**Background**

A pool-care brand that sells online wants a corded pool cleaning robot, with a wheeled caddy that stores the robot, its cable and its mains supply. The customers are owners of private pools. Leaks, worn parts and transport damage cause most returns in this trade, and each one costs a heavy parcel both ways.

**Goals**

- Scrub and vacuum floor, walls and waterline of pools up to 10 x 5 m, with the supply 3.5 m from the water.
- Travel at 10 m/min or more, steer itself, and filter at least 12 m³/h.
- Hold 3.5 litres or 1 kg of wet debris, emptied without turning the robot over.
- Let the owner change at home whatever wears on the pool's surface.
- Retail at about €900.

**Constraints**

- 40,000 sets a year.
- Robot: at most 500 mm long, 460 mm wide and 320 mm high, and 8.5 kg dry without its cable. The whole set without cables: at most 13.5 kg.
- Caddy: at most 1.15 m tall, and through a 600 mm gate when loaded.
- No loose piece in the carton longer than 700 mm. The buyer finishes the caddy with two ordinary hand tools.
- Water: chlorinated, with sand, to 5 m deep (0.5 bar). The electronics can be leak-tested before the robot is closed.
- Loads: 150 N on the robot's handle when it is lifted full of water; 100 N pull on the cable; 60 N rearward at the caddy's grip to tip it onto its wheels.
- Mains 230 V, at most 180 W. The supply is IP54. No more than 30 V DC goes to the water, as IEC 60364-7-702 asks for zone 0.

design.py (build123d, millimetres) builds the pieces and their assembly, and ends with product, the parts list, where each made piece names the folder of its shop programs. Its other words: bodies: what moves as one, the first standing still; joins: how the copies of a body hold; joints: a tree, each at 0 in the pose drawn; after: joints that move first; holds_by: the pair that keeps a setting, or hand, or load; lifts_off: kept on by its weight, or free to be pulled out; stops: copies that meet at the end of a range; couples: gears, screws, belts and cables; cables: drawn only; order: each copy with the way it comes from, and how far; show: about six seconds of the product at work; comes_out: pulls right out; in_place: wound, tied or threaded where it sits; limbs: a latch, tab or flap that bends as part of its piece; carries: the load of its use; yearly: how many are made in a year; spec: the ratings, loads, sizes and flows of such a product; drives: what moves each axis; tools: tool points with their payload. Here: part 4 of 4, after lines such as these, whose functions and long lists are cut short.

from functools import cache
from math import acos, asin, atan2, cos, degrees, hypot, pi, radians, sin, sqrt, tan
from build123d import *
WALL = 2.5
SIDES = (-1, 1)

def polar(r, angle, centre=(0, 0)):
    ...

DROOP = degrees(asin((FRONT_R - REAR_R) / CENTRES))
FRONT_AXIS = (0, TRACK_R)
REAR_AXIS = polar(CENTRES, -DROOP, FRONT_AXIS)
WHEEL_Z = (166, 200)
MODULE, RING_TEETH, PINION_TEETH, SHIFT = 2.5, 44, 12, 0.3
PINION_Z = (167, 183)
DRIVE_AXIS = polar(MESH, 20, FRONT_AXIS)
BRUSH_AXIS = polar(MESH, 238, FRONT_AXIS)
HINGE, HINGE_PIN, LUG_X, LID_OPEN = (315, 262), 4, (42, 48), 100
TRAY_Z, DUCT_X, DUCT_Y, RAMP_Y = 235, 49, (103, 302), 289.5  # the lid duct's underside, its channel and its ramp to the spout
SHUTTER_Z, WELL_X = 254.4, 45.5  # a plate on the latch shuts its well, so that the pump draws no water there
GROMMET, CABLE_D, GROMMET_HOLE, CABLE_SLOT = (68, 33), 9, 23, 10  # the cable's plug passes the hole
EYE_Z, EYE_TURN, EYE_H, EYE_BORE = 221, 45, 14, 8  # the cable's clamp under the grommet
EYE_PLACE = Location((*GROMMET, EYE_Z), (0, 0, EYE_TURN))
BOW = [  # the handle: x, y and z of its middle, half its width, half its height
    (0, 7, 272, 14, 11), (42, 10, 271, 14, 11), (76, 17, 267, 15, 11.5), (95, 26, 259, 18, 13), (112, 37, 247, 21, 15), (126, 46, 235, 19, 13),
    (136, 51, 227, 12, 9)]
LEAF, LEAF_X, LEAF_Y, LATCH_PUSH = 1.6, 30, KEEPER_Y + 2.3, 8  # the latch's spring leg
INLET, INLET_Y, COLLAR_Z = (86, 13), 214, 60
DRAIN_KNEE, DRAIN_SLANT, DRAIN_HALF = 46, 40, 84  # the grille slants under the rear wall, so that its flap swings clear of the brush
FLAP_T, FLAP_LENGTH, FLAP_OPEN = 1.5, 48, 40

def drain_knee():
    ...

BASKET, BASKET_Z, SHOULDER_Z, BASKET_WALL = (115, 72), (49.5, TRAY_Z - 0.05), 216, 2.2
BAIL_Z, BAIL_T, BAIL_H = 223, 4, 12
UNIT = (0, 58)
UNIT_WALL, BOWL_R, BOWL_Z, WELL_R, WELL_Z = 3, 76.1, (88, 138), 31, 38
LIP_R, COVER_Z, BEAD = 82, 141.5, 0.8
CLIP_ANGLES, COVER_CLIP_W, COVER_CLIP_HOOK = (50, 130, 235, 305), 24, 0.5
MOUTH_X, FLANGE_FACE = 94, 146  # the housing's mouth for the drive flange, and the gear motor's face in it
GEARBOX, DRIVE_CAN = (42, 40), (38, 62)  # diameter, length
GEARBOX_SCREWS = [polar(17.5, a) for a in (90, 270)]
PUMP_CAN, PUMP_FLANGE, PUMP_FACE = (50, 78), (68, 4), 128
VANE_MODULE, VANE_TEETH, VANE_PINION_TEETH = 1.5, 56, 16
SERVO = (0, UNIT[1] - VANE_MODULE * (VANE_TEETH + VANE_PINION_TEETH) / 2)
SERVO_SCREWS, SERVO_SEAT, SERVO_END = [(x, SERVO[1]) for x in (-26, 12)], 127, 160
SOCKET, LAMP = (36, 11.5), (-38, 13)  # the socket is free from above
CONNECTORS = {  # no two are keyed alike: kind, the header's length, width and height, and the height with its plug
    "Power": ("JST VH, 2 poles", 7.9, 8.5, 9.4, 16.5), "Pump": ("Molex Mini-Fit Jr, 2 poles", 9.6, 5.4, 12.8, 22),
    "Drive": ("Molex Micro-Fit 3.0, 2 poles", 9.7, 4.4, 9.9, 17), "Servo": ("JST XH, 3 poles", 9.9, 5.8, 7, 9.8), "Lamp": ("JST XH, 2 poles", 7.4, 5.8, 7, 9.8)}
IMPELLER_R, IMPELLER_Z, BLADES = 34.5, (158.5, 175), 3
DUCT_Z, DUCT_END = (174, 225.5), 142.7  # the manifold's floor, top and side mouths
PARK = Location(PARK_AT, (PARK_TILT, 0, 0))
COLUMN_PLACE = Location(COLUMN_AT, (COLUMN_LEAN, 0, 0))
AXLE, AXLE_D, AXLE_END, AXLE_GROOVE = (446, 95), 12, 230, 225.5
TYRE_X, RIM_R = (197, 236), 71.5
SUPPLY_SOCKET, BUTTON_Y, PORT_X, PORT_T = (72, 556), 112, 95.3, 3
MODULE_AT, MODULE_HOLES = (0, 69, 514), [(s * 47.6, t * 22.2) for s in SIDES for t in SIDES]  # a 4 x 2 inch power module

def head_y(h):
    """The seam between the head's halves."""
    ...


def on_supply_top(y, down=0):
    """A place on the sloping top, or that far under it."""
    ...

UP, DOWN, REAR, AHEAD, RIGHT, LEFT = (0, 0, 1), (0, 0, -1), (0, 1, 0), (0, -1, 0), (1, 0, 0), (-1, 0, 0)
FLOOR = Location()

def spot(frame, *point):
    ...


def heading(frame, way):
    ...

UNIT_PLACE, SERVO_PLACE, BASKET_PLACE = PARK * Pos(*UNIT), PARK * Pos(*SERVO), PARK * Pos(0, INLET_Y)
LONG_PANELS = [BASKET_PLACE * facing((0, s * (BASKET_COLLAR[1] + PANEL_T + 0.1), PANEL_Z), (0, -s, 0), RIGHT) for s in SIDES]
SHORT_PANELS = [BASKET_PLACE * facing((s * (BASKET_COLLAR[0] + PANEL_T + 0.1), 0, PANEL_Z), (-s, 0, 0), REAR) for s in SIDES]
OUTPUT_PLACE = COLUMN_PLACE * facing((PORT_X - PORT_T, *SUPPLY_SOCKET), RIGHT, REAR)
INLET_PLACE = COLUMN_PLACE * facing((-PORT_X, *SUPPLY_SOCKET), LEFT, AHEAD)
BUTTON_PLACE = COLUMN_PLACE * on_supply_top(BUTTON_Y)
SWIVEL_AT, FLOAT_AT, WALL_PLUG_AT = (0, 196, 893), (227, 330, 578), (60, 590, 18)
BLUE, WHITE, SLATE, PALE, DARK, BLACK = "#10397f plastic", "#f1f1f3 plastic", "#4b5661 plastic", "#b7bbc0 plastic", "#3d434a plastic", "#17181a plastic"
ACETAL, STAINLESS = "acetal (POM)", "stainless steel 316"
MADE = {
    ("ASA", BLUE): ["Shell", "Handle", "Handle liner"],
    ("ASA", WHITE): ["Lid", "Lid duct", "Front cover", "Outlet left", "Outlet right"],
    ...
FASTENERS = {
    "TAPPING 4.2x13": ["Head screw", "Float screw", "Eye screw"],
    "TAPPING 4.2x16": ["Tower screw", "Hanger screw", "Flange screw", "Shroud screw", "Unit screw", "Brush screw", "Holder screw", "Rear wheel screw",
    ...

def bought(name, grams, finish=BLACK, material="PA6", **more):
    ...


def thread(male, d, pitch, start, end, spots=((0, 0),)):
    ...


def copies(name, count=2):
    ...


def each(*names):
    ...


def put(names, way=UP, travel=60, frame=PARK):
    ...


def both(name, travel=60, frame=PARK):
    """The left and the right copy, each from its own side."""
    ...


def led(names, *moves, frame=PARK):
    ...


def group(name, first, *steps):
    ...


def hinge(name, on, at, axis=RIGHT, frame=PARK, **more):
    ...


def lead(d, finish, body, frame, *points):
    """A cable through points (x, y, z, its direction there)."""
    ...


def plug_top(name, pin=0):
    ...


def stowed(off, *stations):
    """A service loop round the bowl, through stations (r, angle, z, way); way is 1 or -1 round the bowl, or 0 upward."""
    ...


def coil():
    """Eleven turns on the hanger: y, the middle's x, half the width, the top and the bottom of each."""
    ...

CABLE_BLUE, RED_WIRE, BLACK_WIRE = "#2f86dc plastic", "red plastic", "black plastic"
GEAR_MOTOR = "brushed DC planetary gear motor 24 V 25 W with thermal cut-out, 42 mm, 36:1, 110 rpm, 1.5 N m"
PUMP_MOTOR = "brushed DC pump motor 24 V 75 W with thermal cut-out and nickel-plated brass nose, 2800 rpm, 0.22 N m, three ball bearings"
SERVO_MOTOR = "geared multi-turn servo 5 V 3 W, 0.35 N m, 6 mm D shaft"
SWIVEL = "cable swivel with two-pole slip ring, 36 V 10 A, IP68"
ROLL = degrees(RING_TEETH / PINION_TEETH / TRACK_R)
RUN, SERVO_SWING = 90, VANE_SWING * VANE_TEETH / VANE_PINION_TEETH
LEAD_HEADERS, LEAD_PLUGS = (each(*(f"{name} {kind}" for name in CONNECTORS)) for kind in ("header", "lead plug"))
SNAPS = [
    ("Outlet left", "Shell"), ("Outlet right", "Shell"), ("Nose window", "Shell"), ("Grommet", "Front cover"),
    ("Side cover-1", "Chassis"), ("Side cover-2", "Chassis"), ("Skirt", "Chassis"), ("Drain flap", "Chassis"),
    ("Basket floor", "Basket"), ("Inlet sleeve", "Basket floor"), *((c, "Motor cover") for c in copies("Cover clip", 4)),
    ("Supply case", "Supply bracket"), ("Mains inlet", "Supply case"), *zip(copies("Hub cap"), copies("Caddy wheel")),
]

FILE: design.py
PRESSES = [
    ("Shaft seal-1", "Drive flange"), ("Shaft seal-2", "Pump stator"), ("Servo seal", "Motor cover"),
    ("Bearing outer ring", "Drive flange"), ("Bearing inner ring", "Drive shaft"), ("Column nut-5", "Supply bracket"), ("Column nut-6", "Supply bracket"),
    ("Brush bushing-1", "Holder left"), ("Brush bushing-2", "Holder right"), *((c, "Chassis") for c in copies("Rear bushing")),
    *((c, "Shell") for c in copies("Hinge pin")), *((c, "Bail") for c in copies("Bail pin")), *((c, "Skirt") for c in copies("Basket spring", 4)),
    *((c, f"Brush tube-{k // 2 + 1}") for k, c in enumerate(copies("Brush skin", 4))), *zip(copies("Tyre"), copies("Caddy wheel")),
    # The O-ring is only squeezed in its groove, the sachet stuffed in, and the plugs held by their contacts
    ("Main O-ring", "Motor housing"), ("Desiccant", "Motor housing"), ("Mains plug", "Mains inlet"), *zip(LEAD_PLUGS, LEAD_HEADERS),
]

product = {
    "name": "Pool cleaning robot on its caddy",
    "yearly": 40000,
    "pieces": {
        **{name: {"folder": name.lower().replace(" ", "_"), "material": material, "finish": finish} for (material, finish), names in MADE.items()
           for name in names},
        **{name: {"bought": size, "material": STAINLESS, "finish": "stainless steel"} for size, names in FASTENERS.items() for name in names},
        "Shaft screw": bought("pan head screw M4 x 10 with locking patch", 1.8, "stainless steel", STAINLESS, threads=thread(True, 4, 0.7, 0, -10)),
        "Vane screw": bought("pan head screw M2.5 x 8 with locking patch", 0.5, "stainless steel", STAINLESS, threads=thread(True, 2.5, 0.45, 0, -8)),
        "Hinge pin": bought("centre-knurled pin 4 x 16", 1.6, "stainless steel", STAINLESS),
        "Bail pin": bought("half-length knurled pin 4 x 8", 0.8, "stainless steel", STAINLESS),
        "Main O-ring": bought("O-ring 142 x 3, EPDM 70 Shore A", 3.7, "black rubber", "rubber EPDM"),
        "Drive O-ring": bought("O-ring 46 x 2.5, EPDM 70 Shore A", 0.9, "black rubber", "rubber EPDM"),
        "Pump O-ring": bought("O-ring 24.5 x 2, EPDM 70 Shore A", 0.3, "black rubber", "rubber EPDM"),
        "Bearing outer ring": {"bought": "BEARING 698"},
        "Bearing inner ring": {"bought": "BEARING 698"},
        **{f"{name} header": bought(f"board header {row[0]}", 1, WHITE) for name, row in CONNECTORS.items()},
        **{f"{name} lead plug": bought(f"crimp plug {row[0]}", 1, WHITE) for name, row in CONNECTORS.items()},
        "Shaft seal": bought("twin-lip shaft seal 8 x 19 x 7, NBR, stainless spring", 3, "black rubber", "rubber NBR"),
        "Servo seal": bought("twin-lip shaft seal 6 x 16 x 5, NBR, stainless spring", 2, "black rubber", "rubber NBR"),
        "Drive motor": bought(GEAR_MOTOR, 560, "zinc steel", "steel DC01",
                              threads=thread(False, 4, 0.7, FLANGE_FACE, FLANGE_FACE - 9, GEARBOX_SCREWS)),
        "Gearbox screw": bought("self-sealing pan head screw M4 x 10, O-ring under its head", 2, "stainless steel", STAINLESS,
                                threads=thread(True, 4, 0.7, 0, -10)),
        "Drive shaft": bought(GEAR_MOTOR, 20, "stainless steel", STAINLESS,
                              threads=thread(False, 4, 0.7, PINION_Z[1] - WALL, PINION_Z[1] - WALL - 11)),
        "Pump stator": bought(PUMP_MOTOR, 540, "zinc steel", "steel DC01"),
        "Pump rotor": bought(PUMP_MOTOR, 280, "copper", STAINLESS, threads=thread(False, 4, 0.7, IMPELLER_Z[1] - WALL, IMPELLER_Z[1] - WALL - 11)),
        "Servo": bought(SERVO_MOTOR, 30),
        "Servo shaft": bought(SERVO_MOTOR, 8, "stainless steel", STAINLESS, threads=thread(False, 2.5, 0.45, SERVO_END, SERVO_END - 8)),
        "Lamp": bought("panel LED indicator M8 with gasket, blue, 20 mA, IP68", 2, "#3a6cff plastic", "PC", threads=thread(True, 8, 0.75, 0, -14)),
        "Lamp nut": bought("panel nut M8 x 0.75", 1, "brass", "brass C360", threads=thread(False, 8, 0.75, 0, 2.5)),
        "Desiccant": bought("silica gel desiccant sachet 2 g", 2, WHITE, "fabric"),
        "Socket": bought("two-pin panel socket M16 with gasket, 36 V 10 A, IP68", 12, threads=thread(True, 16, 1.5, 0, 17)),
        "Socket nut": bought("lock nut M16 x 1.5", 2, threads=thread(False, 16, 1.5, 0, 4)),
        "Socket cap": bought("protective cap on a strap for M16 socket", 6, "black rubber", "rubber EPDM"),
        "Robot plug": bought("two-pin straight cable plug with M16 nut, 36 V 10 A, IP68", 14,
                             threads=thread(False, 16, 1.5, 10, 17)),
        "Supply plug": bought("two-pin cable plug with M16 nut, 36 V 10 A, IP68", 20, threads=thread(False, 16, 1.5, 10, 17)),
        "Swivel body": bought(SWIVEL, 60, WHITE, ACETAL),
        "Swivel spindle": bought(SWIVEL, 25, BLACK, ACETAL),
        "Power module": bought("potted switch-mode power module 4 x 2 inch, IP67, class II, fused, with overload and overheat trip, "
                               "100-250 V AC in, 29 V DC 180 W out without a fan, 94 % efficient", 330, "aluminium", "aluminium 5052-H32"),
        "Button": bought("latching push button switch M12 with panel gasket, 36 V 10 A, IP67", 8, threads=thread(True, 12, 0.75, 0, -22)),
        "Button nut": bought("panel nut M12 x 0.75", 1, threads=thread(False, 12, 0.75, 0, 3)),
        "Mains inlet": bought("snap-in mains inlet IEC 60320 C18 with panel gasket and potted pins, 250 V 10 A, IP54", 9),
        "Mains plug": bought("angled mains connector IEC 60320 C17 with sealing collar, 250 V 10 A, IP54", 28, material="PVC"),
        "Wall plug": bought("mains plug CEE 7/17, 250 V 16 A", 45, material="PVC"),
    },
    "bodies": {
        "caddy": each("Caddy base"),
        "robot": [*each("Chassis", "Skirt", "Drain flap", "Trim weight", "Motor housing", "Motor cover", "Main O-ring", "Control board", "Desiccant",
                        "Drive flange", "Drive O-ring", "Drive motor", "Pump stator", "Servo", "Servo seal", "Lamp", "Lamp nut",
                        "Socket-2", "Socket nut-2", "Robot plug", "Shroud", "Manifold", "Holder left", "Holder right", "Shell", "Nose window",
                        "Outlet left", "Outlet right", "Handle", "Handle liner", "Cable eye", "Cable jaw", "Front cover", "Grommet", "Pump O-ring",
                        "Bearing outer ring"), *LEAD_HEADERS, *LEAD_PLUGS,
                  *(c for name in ("Weight screw", "Float", "Float cover", "Flange screw", "Gearbox screw", "Shaft seal", "Servo screw",
                                   "Brush bushing", "Rear bushing", "Front bushing", "Wheel disc", "Front wheel screw", "Track", "Side cover",
                                   "Liner screw", "Cover screw", "Eye screw", "Jaw screw", "Hinge pin") for c in copies(name)),
                  *(c for name in ("Pump screw", "Shroud screw", "Unit screw") for c in copies(name, 3)),
                  *(c for name in ("Basket spring", "Board screw", "Float screw", "Cover clip", "Manifold screw", "Holder screw", "Shell screw",
                                   "Handle screw") for c in copies(name, 4))],
        "drive": each("Drive shaft", "Bearing inner ring", "Pinion", "Shaft screw-1"),
        "left front wheel": ["Front wheel-1"],
        "right front wheel": ["Front wheel-2"],
        "front brush": each("Brush tube", "Brush skin-1", "Brush skin-2", "Drive adaptor", "Idle adaptor", "Brush gear", "Brush screw"),
        "rear brush": ["Brush tube-2", "Brush skin-3", "Brush skin-4", *copies("Rear adaptor"), *copies("Rear wheel"), *copies("Rear wheel screw")],
        "impeller": each("Pump rotor", "Impeller", "Shaft screw-2"),
        "servo": each("Servo shaft", "Vane pinion", "Vane screw"),
        "vane": ["Vane-1"],
        "lid": [*each("Lid", "Lid duct", "Latch"), *copies("Lid screw", 4)],
        "basket": [*each("Basket", "Basket floor", "Inlet sleeve"),
                   *(c for name in ("Long panel", "Long mesh", "Short panel", "Short mesh") for c in copies(name))],
        "bail": ["Bail-1", *copies("Bail pin")],
        "left caddy wheel": each("Caddy wheel", "Tyre", "Hub cap"),
        "right caddy wheel": ["Caddy wheel-2", "Tyre-2", "Hub cap-2"],
        "swivel": ["Swivel spindle-1"],
    },
    "joins": [
        *([*each(*pair), "snap"] for pair in SNAPS),
        *([*each(*pair), "press"] for pair in PRESSES),
        *([name, "Control board-1", "solder"] for name in LEAD_HEADERS),
        *([frame, cloth, "overmould"] for size in ("Long", "Short") for frame, cloth in zip(copies(size + " panel"), copies(size + " mesh"))),
    ],

    "joints": [
        # The robot only rests on the runners, and is lifted off them.
        {"name": "run", "type": "slide", "on": "caddy", "moves": "robot", "at": spot(PARK, 0, 160, 0), "axis": heading(PARK, AHEAD),
         "range": [0, RUN], "lifts_off": True},
        hinge("drive", "robot", (-PINION_Z[0], *DRIVE_AXIS)),
        *(hinge(name, "robot", (s * sum(WHEEL_Z) / 2, *FRONT_AXIS)) for s, name in zip(SIDES, ("left front wheel", "right front wheel"))),
        hinge("front brush", "robot", (0, *BRUSH_AXIS)),
        hinge("rear brush", "robot", (0, *REAR_AXIS)),
        hinge("impeller", "robot", (*UNIT, IMPELLER_Z[0]), UP),
        hinge("servo", "robot", (*SERVO, SERVO_SEAT), UP, range=[-SERVO_SWING, SERVO_SWING]),
        hinge("vane", "robot", (*UNIT, DUCT_Z[0]), UP),
        # Nothing locks the lid to "run": it is opened away from the column, and near it pushes the hanging coil aside
        hinge("lid", "robot", (0, *HINGE), LEFT, range=[0, LID_OPEN], after={"latch": LATCH_PUSH, "run": RUN}, holds_by=["Latch-1", "Front cover-1"]),
        # The four springs press the basket to the lid duct with 22 N, and lift it about 9 when the lid opens
        {"name": "basket", "type": "slide", "on": "robot", "moves": "basket", "at": spot(BASKET_PLACE, 0, 0, BASKET_Z[0]), "axis": heading(PARK, UP),
         "range": [0, 220], "comes_out": True, "holds_by": "hand", "after": {"lid": LID_OPEN, "run": RUN}},
        hinge("bail", "basket", (0, 0, BAIL_Z), AHEAD, BASKET_PLACE, range=[0, 90], after={"lid": LID_OPEN, "run": RUN}, holds_by="hand"),
        *(hinge(name, "caddy", (s * sum(TYRE_X) / 2, *AXLE), frame=FLOOR) for s, name in zip(SIDES, ("left caddy wheel", "right caddy wheel"))),
        # Swivel, float and wall plug hang on their cables
        hinge("swivel", "caddy", SWIVEL_AT, frame=FLOOR),
    ],
    "limbs": [
        {"name": "latch", "of": "Latch-1", "box": [[-WELL_X, LEAF_Y - 12, TRAY_Z + 1], [WELL_X, LEAF_Y + 15, 280]],
         "at": spot(PARK, 0, LEAF_Y + LEAF / 2, TRAY_Z + 1), "axis": LEFT, "range": [0, LATCH_PUSH]},
        {"name": "drain flap", "of": "Drain flap-1", "box": [[-DRAIN_HALF, 250, 0], [DRAIN_HALF, 300, DRAIN_KNEE - 1]],
         "at": spot(PARK, 0, drain_knee()[0], DRAIN_KNEE - 1), "axis": RIGHT, "range": [0, FLAP_OPEN]},
    ],
    "stops": [
        {"joint": "lid", "at": 0, "between": ["Lid-1", "Shell-1"]}, {"joint": "lid", "at": LID_OPEN, "between": ["Lid-1", "Shell-1"]},
        {"joint": "bail", "at": 0, "between": ["Bail-1", "Basket-1"]}, {"joint": "bail", "at": 90, "between": ["Bail-1", "Basket-1"]},
    ],
    "couples": [
        {"follows": "left front wheel", "drive": "drive", "ratio": PINION_TEETH / RING_TEETH, "between": ["Front wheel-1", "Pinion-1"]},
        {"follows": "front brush", "drive": "left front wheel", "ratio": RING_TEETH / PINION_TEETH, "between": ["Brush gear-1", "Front wheel-1"]},
        {"follows": "rear brush", "drive": "left front wheel", "between": ["Rear wheel-1", "Front wheel-1"], "belt": "Track-1"},
        {"follows": "right front wheel", "drive": "rear brush", "between": ["Front wheel-2", "Rear wheel-2"], "belt": "Track-2"},
        {"follows": "vane", "drive": "servo", "ratio": -VANE_PINION_TEETH / VANE_TEETH, "between": ["Vane-1", "Vane pinion-1"]},
    ],
    "drives": [
        {"joint": "drive", "by": ["Drive motor-1", "Drive shaft-1"], "rated": 1.5, "peak": 2.75, "speed": 660},
        {"joint": "impeller", "by": ["Pump stator-1", "Pump rotor-1"], "rated": 0.22, "peak": 0.35, "speed": 16800},
        {"joint": "servo", "by": ["Servo-1", "Servo shaft-1"], "rated": 0.2, "peak": 0.35, "speed": 400},
    ],
    "tools": [{"on": "Basket floor-1", "at": spot(BASKET_PLACE, 0, 0, 100), "payload_kg": 1}],
    # Mains, 100 to 250 V, 1.8 A: wall plug, black lead, inlet, the module's fused input.
    # 29 V, 6.2 A from the module: through the button, which cuts all drives, the socket, the blue cable (2 x 1.5 mm2, 0.41 ohm) and its swivel
    # to J1 on the board and its slow 6.3 A fuse. The robot runs on 4.3 A.
    # Both motors are pulsed down to 24 V. Pump motor, 3.4 A: J3, switched by Q1 over a shunt; it gets its peak of 5.4 A only to start, while the drive stands.
    # Drive motor, 1.2 A: J2, from the bridge U4, which limits it to 2.2 A; U3 reads its shunt and fault pin, and stops a jammed drive within 2 s.
    # The worst case, pump, stalled drive and servo, is 140 W: 5.2 A, with 26.9 V left at the robot.
    # 5 V, 1 A from U1: the servo on J4, with its pulse from U3, and the lamp on J5, switched by Q2. 3.3 V from U2: the controller U3 and the gyroscope and tilt sensor U5.
    "cables": [
        lead(7, BLACK_WIRE, "caddy", FLOOR, (*spot(INLET_PLACE, 0, -11, 15), heading(INLET_PLACE, AHEAD)),
             (*spot(INLET_PLACE, 0, -34, 15), heading(INLET_PLACE, AHEAD)), (-106, 440, 514, (0.15, 0.1, -1)), (-84, 452, 400, DOWN),
             (-86, 482, 250, (0, 0.3, -1)),
             (-80, 520, 80, (0, 0.2, -1)), (-50, 580, 18, (0.7, 0.6, 0)), (WALL_PLUG_AT[0] - 52, *WALL_PLUG_AT[1:], RIGHT)),
        lead(CABLE_D, CABLE_BLUE, "caddy", FLOOR, (*spot(OUTPUT_PLACE, 0, 0, 72), RIGHT), (206, 362, 648, (0.5, -0.5, -0.8)),
             (*FLOAT_AT[:2], FLOAT_AT[2] + 20, DOWN), (*FLOAT_AT[:2], FLOAT_AT[2] - 20, DOWN), (232, 338, 400, DOWN), (245, 306, 362, (0.45, -1, 0)),
             (252, 274, 400, UP), (254, 270, 620, UP), *coil(), (200, 186, 745, UP), (160, 192, 872, (-0.8, 0, 0.6)),
             (SWIVEL_AT[0] + 60, *SWIVEL_AT[1:], LEFT)),
        {"d": CABLE_D, "finish": CABLE_BLUE, "through": [
            *lead(0, "", "caddy", FLOOR, (SWIVEL_AT[0] - 60, *SWIVEL_AT[1:], LEFT), (-160, 190, 880, (-0.8, -0.1, -0.6)), (-232, 168, 740, DOWN),
                  (-205, 150, 570, (0.5, -0.15, -0.85)), (-60, 112, 466, (1, -0.3, -0.3)))["through"],
            *lead(0, "", "robot", PARK, (46, 78, 338, (0.7, -0.6, -0.35)), (*GROMMET, 268, DOWN), (*GROMMET, EYE_Z - EYE_H, DOWN),
                  # 290 of slack between clamp and plug, so that the plug is tightened before the shell comes down
                  (84, 36, 176, (0.75, 0.1, -0.65)), (112, 40, 140, DOWN), (104, 16, 112, (-0.5, -0.85, 0)), (92, -4, 140, UP), (89, -3, 176, UP),
                  (62, 4, 202, (-0.96, 0.27, 0)), (*SOCKET, BOWL_Z[1] + 34, DOWN))["through"]]},
        # The leads of all that hangs from the cover are 160 to 320 long: they are plugged in with the cover 110 above the bowl, and lie in loops.
        *(lead(1.8, colour, "robot", PARK, (SOCKET[0] + 2 * s, SOCKET[1], BOWL_Z[1] - 12, DOWN),
               *stowed(1.1 * s, (65, -36, 118, 1), (67, 10, 118, 1), (67, 55, 118, 1), (67, 98, 118, 1), (65, 104, 125, 0), (63, 96, 132, -1),
                       (63, 50, 132, -1), (61, 5, 131, -1)), plug_top("Power", 2 * s)) for s, colour in zip(SIDES, (RED_WIRE, BLACK_WIRE))),
        *(lead(1.8, colour, "robot", PARK, (*polar(PUMP_CAN[0] / 2, 52 - 4 * s, UNIT), 117, (*polar(1, 52 - 4 * s), 0)),
               *stowed(1.1 * s, (40, 75, 117, 1), (42, 125, 118, 1), (46, 138, 125, 0), (50, 122, 133, -1), (52, 80, 133, -1), (54, 42, 133, -1)),
               plug_top("Pump", 2 * s)) for s, colour in zip(SIDES, (RED_WIRE, BLACK_WIRE))),
        *(lead(1.6, colour, "robot", PARK, (GEARBOX[1] + DRIVE_CAN[1] - FLANGE_FACE, DRIVE_AXIS[0] - 4 * s, DRIVE_AXIS[1] + 13, RIGHT),
               (-36 + s, 40 - 2 * s, 110, (-0.1, 0.4, 1)), (-42 + 1.5 * s, 60, 128, REAR), plug_top("Drive", 1.5 * s))
          for s, colour in zip(SIDES, (RED_WIRE, BLACK_WIRE))),
        lead(2.4, BLACK_WIRE, "robot", PARK, (8, SERVO[1], 116, RIGHT),
             *stowed(0, (38, -45, 117, 1), (38, -10, 117, 1), (38, 20, 117, 1), (41, 34, 124, 0), (44, 18, 132, -1), (45, -18, 131, -1)), plug_top("Servo")),
        *(lead(1.2, colour, "robot", PARK, (LAMP[0] - s, LAMP[1], COVER_Z - 14, DOWN),
               *stowed(0.8 * s, (64, 218, 119, -1), (67, 172, 119, -1), (67, 125, 119, -1), (65, 116, 125, 0), (62, 126, 131, 1), (60, 143, 128, 1)),
               plug_top("Lamp", -1.25 * s)) for s, colour in zip(SIDES, (RED_WIRE, BLACK_WIRE))),
        *(lead(2, colour, "caddy", COLUMN_PLACE, (20 - PORT_X, SUPPLY_SOCKET[0] + 7 * s, SUPPLY_SOCKET[1], RIGHT),
               (-47, MODULE_AT[1] + 6 * s, MODULE_AT[2] + 1.6, DOWN)) for s, colour in zip(SIDES, ("brown plastic", "blue plastic"))),
        lead(2, RED_WIRE, "caddy", COLUMN_PLACE, (47, MODULE_AT[1] + 8, MODULE_AT[2] + 1.6, UP), (46, 86, 546, (-0.4, 0.4, 1)),
             (20, 92, 551, LEFT), (*spot(on_supply_top(BUTTON_Y), 2, 0, -22), heading(on_supply_top(BUTTON_Y), UP))),
        lead(2, RED_WIRE, "caddy", COLUMN_PLACE, (*spot(on_supply_top(BUTTON_Y), -2, 0, -22), heading(on_supply_top(BUTTON_Y), DOWN)),
             (-2, 84, 551, (0.2, -1, 0.2)), (30, 74, 560, RIGHT), (PORT_X - PORT_T - 12, SUPPLY_SOCKET[0] + 2, SUPPLY_SOCKET[1], RIGHT)),
        lead(2, BLACK_WIRE, "caddy", COLUMN_PLACE, (47, MODULE_AT[1] - 4, MODULE_AT[2] + 1.6, UP),
             (PORT_X - PORT_T - 12, SUPPLY_SOCKET[0] - 2, SUPPLY_SOCKET[1], RIGHT)),
    ],
    "order": [
        group("pump motor", each("Pump stator", "Pump rotor"), put("Shaft seal-2"), put("Pump O-ring")),
        group("cover", "Motor cover", put("Servo seal"), put("@pump motor", DOWN, 70),
              put(copies("Pump screw", 3), DOWN, 100), put(each("Servo", "Servo shaft"), DOWN, 120), put(copies("Servo screw"), DOWN, 90),
              put("Socket-2", DOWN, 110), put("Socket nut-2"), put("Lamp"), put("Lamp nut", DOWN, 110), put("Main O-ring", DOWN, 100)),
        # A tube in the open nose backs the bearing's inner ring while the shaft is pressed in; the seal follows over a sleeve.
        group("gear motor", "Drive flange", put(each("Bearing outer ring", "Bearing inner ring"), LEFT),
              put(each("Drive motor", "Drive shaft"), RIGHT, 110), put(copies("Gearbox screw"), LEFT), put("Shaft seal-1", LEFT),
              put("Drive O-ring", RIGHT)),
        group("board", "Control board", put(LEAD_HEADERS, UP, 20)),
        group("unit", "Motor housing", put("Desiccant"), put("@board"), put(copies("Board screw", 4)), put("@gear motor", LEFT, 70),
              put(copies("Flange screw"), LEFT, 100), put(LEAD_PLUGS), put("@cover", UP, 110),
              *(put(name, (*polar(1, a), 0), 30) for name, a in zip(copies("Cover clip", 4), CLIP_ANGLES)), put("Impeller"), put("Shaft screw-2")),
        group("front cover", "Front cover", put("Grommet")),
        group("handle", "Handle", put("Handle liner", DOWN), put(copies("Liner screw"), DOWN)),
        group("shell", "Shell", put("Nose window", AHEAD), put("Outlet left", LEFT), put("Outlet right", RIGHT), put("@front cover"),
              put(copies("Cover screw")), put("@handle"), put(copies("Handle screw", 4), DOWN, 160), put("Cable eye", DOWN, 140),
              put(copies("Eye screw"), DOWN, 140),
              led(["Cable jaw-1"], (0, 12, 0), (0, 0, -140), frame=PARK * EYE_PLACE),
              led(copies("Jaw screw"), (0, 30, 0), (0, 0, -140), frame=PARK * EYE_PLACE)),
        *(group(name, holder, put(bushing, way))
          for name, holder, bushing, way in (("left holder", "Holder left", "Brush bushing-1", RIGHT),
                                             ("right holder", "Holder right", "Brush bushing-2", LEFT))),
        group("front brush", "Brush tube", {"put": ["Brush skin-1", "Brush skin-2"], "in_place": "wound"}, put("Drive adaptor", LEFT),
              put("Idle adaptor", RIGHT), put("@left holder", LEFT), put("@right holder", RIGHT)),
        group("rear brush", "Brush tube-2", {"put": ["Brush skin-3", "Brush skin-4"], "in_place": "wound"}, *both("Rear adaptor")),
        *(group(f"track {k}", f"Track-{k}", put(f"Front wheel-{k}", (s, 0, 0)), put(f"Rear wheel-{k}", (s, 0, 0))) for k, s in enumerate(SIDES, 1)),
        *(group(f"{size} panel {k}".lower(), f"{size} panel-{k}", put(f"{size} mesh-{k}", DOWN, 20, place))
          for size, places in (("Long", LONG_PANELS), ("Short", SHORT_PANELS)) for k, place in enumerate(places, 1)),
        group("basket floor", "Basket floor", put("Inlet sleeve")),
        group("basket", "Basket", *(put(f"@{size} panel {k}", DOWN, 180) for size in ("long", "short") for k in (1, 2)),
              put("@basket floor", DOWN, 80), put("Bail"), put("Bail pin-1", AHEAD, 20), put("Bail pin-2", REAR, 20)),
        group("lid", "Lid", put("Lid duct", DOWN), put("Latch", AHEAD), put(copies("Lid screw", 4), DOWN)),
        group("robot", "Chassis", put("Skirt", DOWN), put("Drain flap", REAR, 100), put(copies("Basket spring", 4), UP, 180),
              put("Trim weight", UP, 180), put(copies("Weight screw"), UP, 180), *both("Float", 80), *both("Float cover"),
              put(copies("Float screw"), LEFT), put(["Float screw-3", "Float screw-4"], RIGHT), led(["@unit"], (24, 0, 0), (0, 0, 160)),
              put(copies("Unit screw", 3), DOWN, 90), put("Shroud"), put(copies("Shroud screw", 3)), put("Vane"), put("Vane pinion", UP, 90),
              put("Vane screw", UP, 90), put("Manifold", UP, 70), put(copies("Manifold screw", 4), UP, 70),
              put("@front brush", DOWN, 90), put(copies("Holder screw", 4), DOWN), put("@rear brush", (0, *polar(1, -DROOP)), 90),
              *both("Rear bushing"), put("Pinion", LEFT), put("Shaft screw-1", LEFT), put("Brush gear", LEFT), put("Brush screw", LEFT),
              *both("Front bushing"), *both("@track "), *both("Wheel disc"), *both("Front wheel screw"), *both("Rear wheel screw"),
              *both("Side cover", 70), put("Robot plug", UP, 100), put("@shell", UP, 160), put(copies("Shell screw", 4), DOWN, 210),
              put("@basket", UP, 240), put("@lid"), *both("Hinge pin", 30)),
        *(group(f"wheel {k}", f"Caddy wheel-{k}", put(f"Tyre-{k}", (-s, 0, 0), 60, FLOOR)) for k, s in enumerate(SIDES, 1)),
        group("head", "Head front", put("Hanger", AHEAD, 40, COLUMN_PLACE), put(copies("Hanger screw", 4), REAR, 70, COLUMN_PLACE),
              put("Head back", REAR, 70, COLUMN_PLACE), put(copies("Head screw", 6), REAR, 60, COLUMN_PLACE)),
        group("bracket", "Supply bracket", put(["Column nut-5", "Column nut-6"], REAR, 20, COLUMN_PLACE)),
        group("supply top", "Supply top", put("Button", UP, 60, BUTTON_PLACE), put("Button nut", DOWN, 40, BUTTON_PLACE),
              put("Supply gasket", DOWN, 100, COLUMN_PLACE)),
        group("supply", "Supply case", put("Power module", UP, 140, COLUMN_PLACE), put(copies("Module screw", 4), UP, 140, COLUMN_PLACE),
              put("Mains inlet", LEFT, 40, COLUMN_PLACE), led(["Socket-1"], (-22, 0, 0), (0, 0, 90), frame=COLUMN_PLACE),
              put("Socket cap", RIGHT, 40, COLUMN_PLACE), put("Socket nut-1", RIGHT, 70, COLUMN_PLACE), put("@supply top", UP, 100, COLUMN_PLACE),
              put(copies("Supply screw", 4), DOWN, 130, COLUMN_PLACE)),
        {"put": ["Caddy base-1"]},
        put("Axle", RIGHT, 470, FLOOR), *both("@wheel ", 60, FLOOR),
        *(led([name], (0, -12, 0), (s * 30, 0, 0), frame=FLOOR) for name, s in zip(copies("Axle clip"), SIDES)), *both("Hub cap", 30, FLOOR),
        put("Caddy tower", UP, 40, FLOOR), led(copies("Tower screw", 6), (0, 0, 20), (0, 120, 0), frame=FLOOR), put("Column", UP, 300, COLUMN_PLACE),
        put(copies("Column bolt", 4), AHEAD, 80, COLUMN_PLACE), put(copies("Column nut", 4), REAR, 100, COLUMN_PLACE),
        put("@head", UP, 80, COLUMN_PLACE), put("@bracket", REAR, 40, COLUMN_PLACE), put(copies("Head bolt"), AHEAD, 80, COLUMN_PLACE),
        led(["@supply"], (0, 0, 32), (0, 60, 0), frame=COLUMN_PLACE),
        put("Mains plug", LEFT, 40, COLUMN_PLACE), put("Wall plug", UP, 60, FLOOR),
        led(["@robot"], (0, 0, 30), (0, -480, 0)), put("Supply plug", RIGHT, 40, COLUMN_PLACE),
        put(each("Swivel body", "Swivel spindle"), UP, 200, FLOOR), put("Cable float", RIGHT, 60, FLOOR),
    ],
    "show": [
        {"move": {"run": RUN, "drive": RUN * ROLL, "impeller": 1440}, "seconds": 1.6, "steady": True},
        {"move": {"servo": SERVO_SWING, "impeller": 2160}, "seconds": 1},
        {"move": {"servo": -SERVO_SWING, "impeller": 3600}, "seconds": 2},
        {"move": {"servo": 0, "latch": LATCH_PUSH, "impeller": 4320}, "seconds": 1},
        {"move": {"lid": LID_OPEN}, "seconds": 1},
        {"move": {"bail": 90, "latch": 0}, "seconds": 0.5},
        {"move": {"basket": 120}, "seconds": 1},
    ],
    "carries": [{"on": ["Hanger-1"], "newtons": 20}, {"on": ["Basket floor-1"], "newtons": 10}],
    # The robot weighs 0.9 kg in water, and jet and suction press it to a wall.
    # 7.5 kg of robot without its cable; the 4.5 kg of caddy and supply are an estimate.
    "spec": {"grams": 12000, "volts": 230, "watts": 180, "ip": 54,
             "loads": [{"on": "Handle-1", "newtons": 150, "way": heading(PARK, UP), "at": spot(PARK, *BOW[0][:3])},  # lifted full of water
                       {"on": "Cable eye-1", "newtons": 100, "way": heading(PARK, UP)},
                       {"on": "Head front-1", "newtons": 60, "way": REAR, "at": spot(COLUMN_PLACE, 0, head_y(915), 915)},  # the caddy is tipped onto its wheels
                       {"in": "Motor housing-1", "bar": 0.5}],  # 5 m of water press from outside
             "flows": [{"of": "water", "bar": 0.1, "in": spot(PARK, 0, INLET_Y, 30), "out": spot(PARK, 0, 287, 270)}]},
}
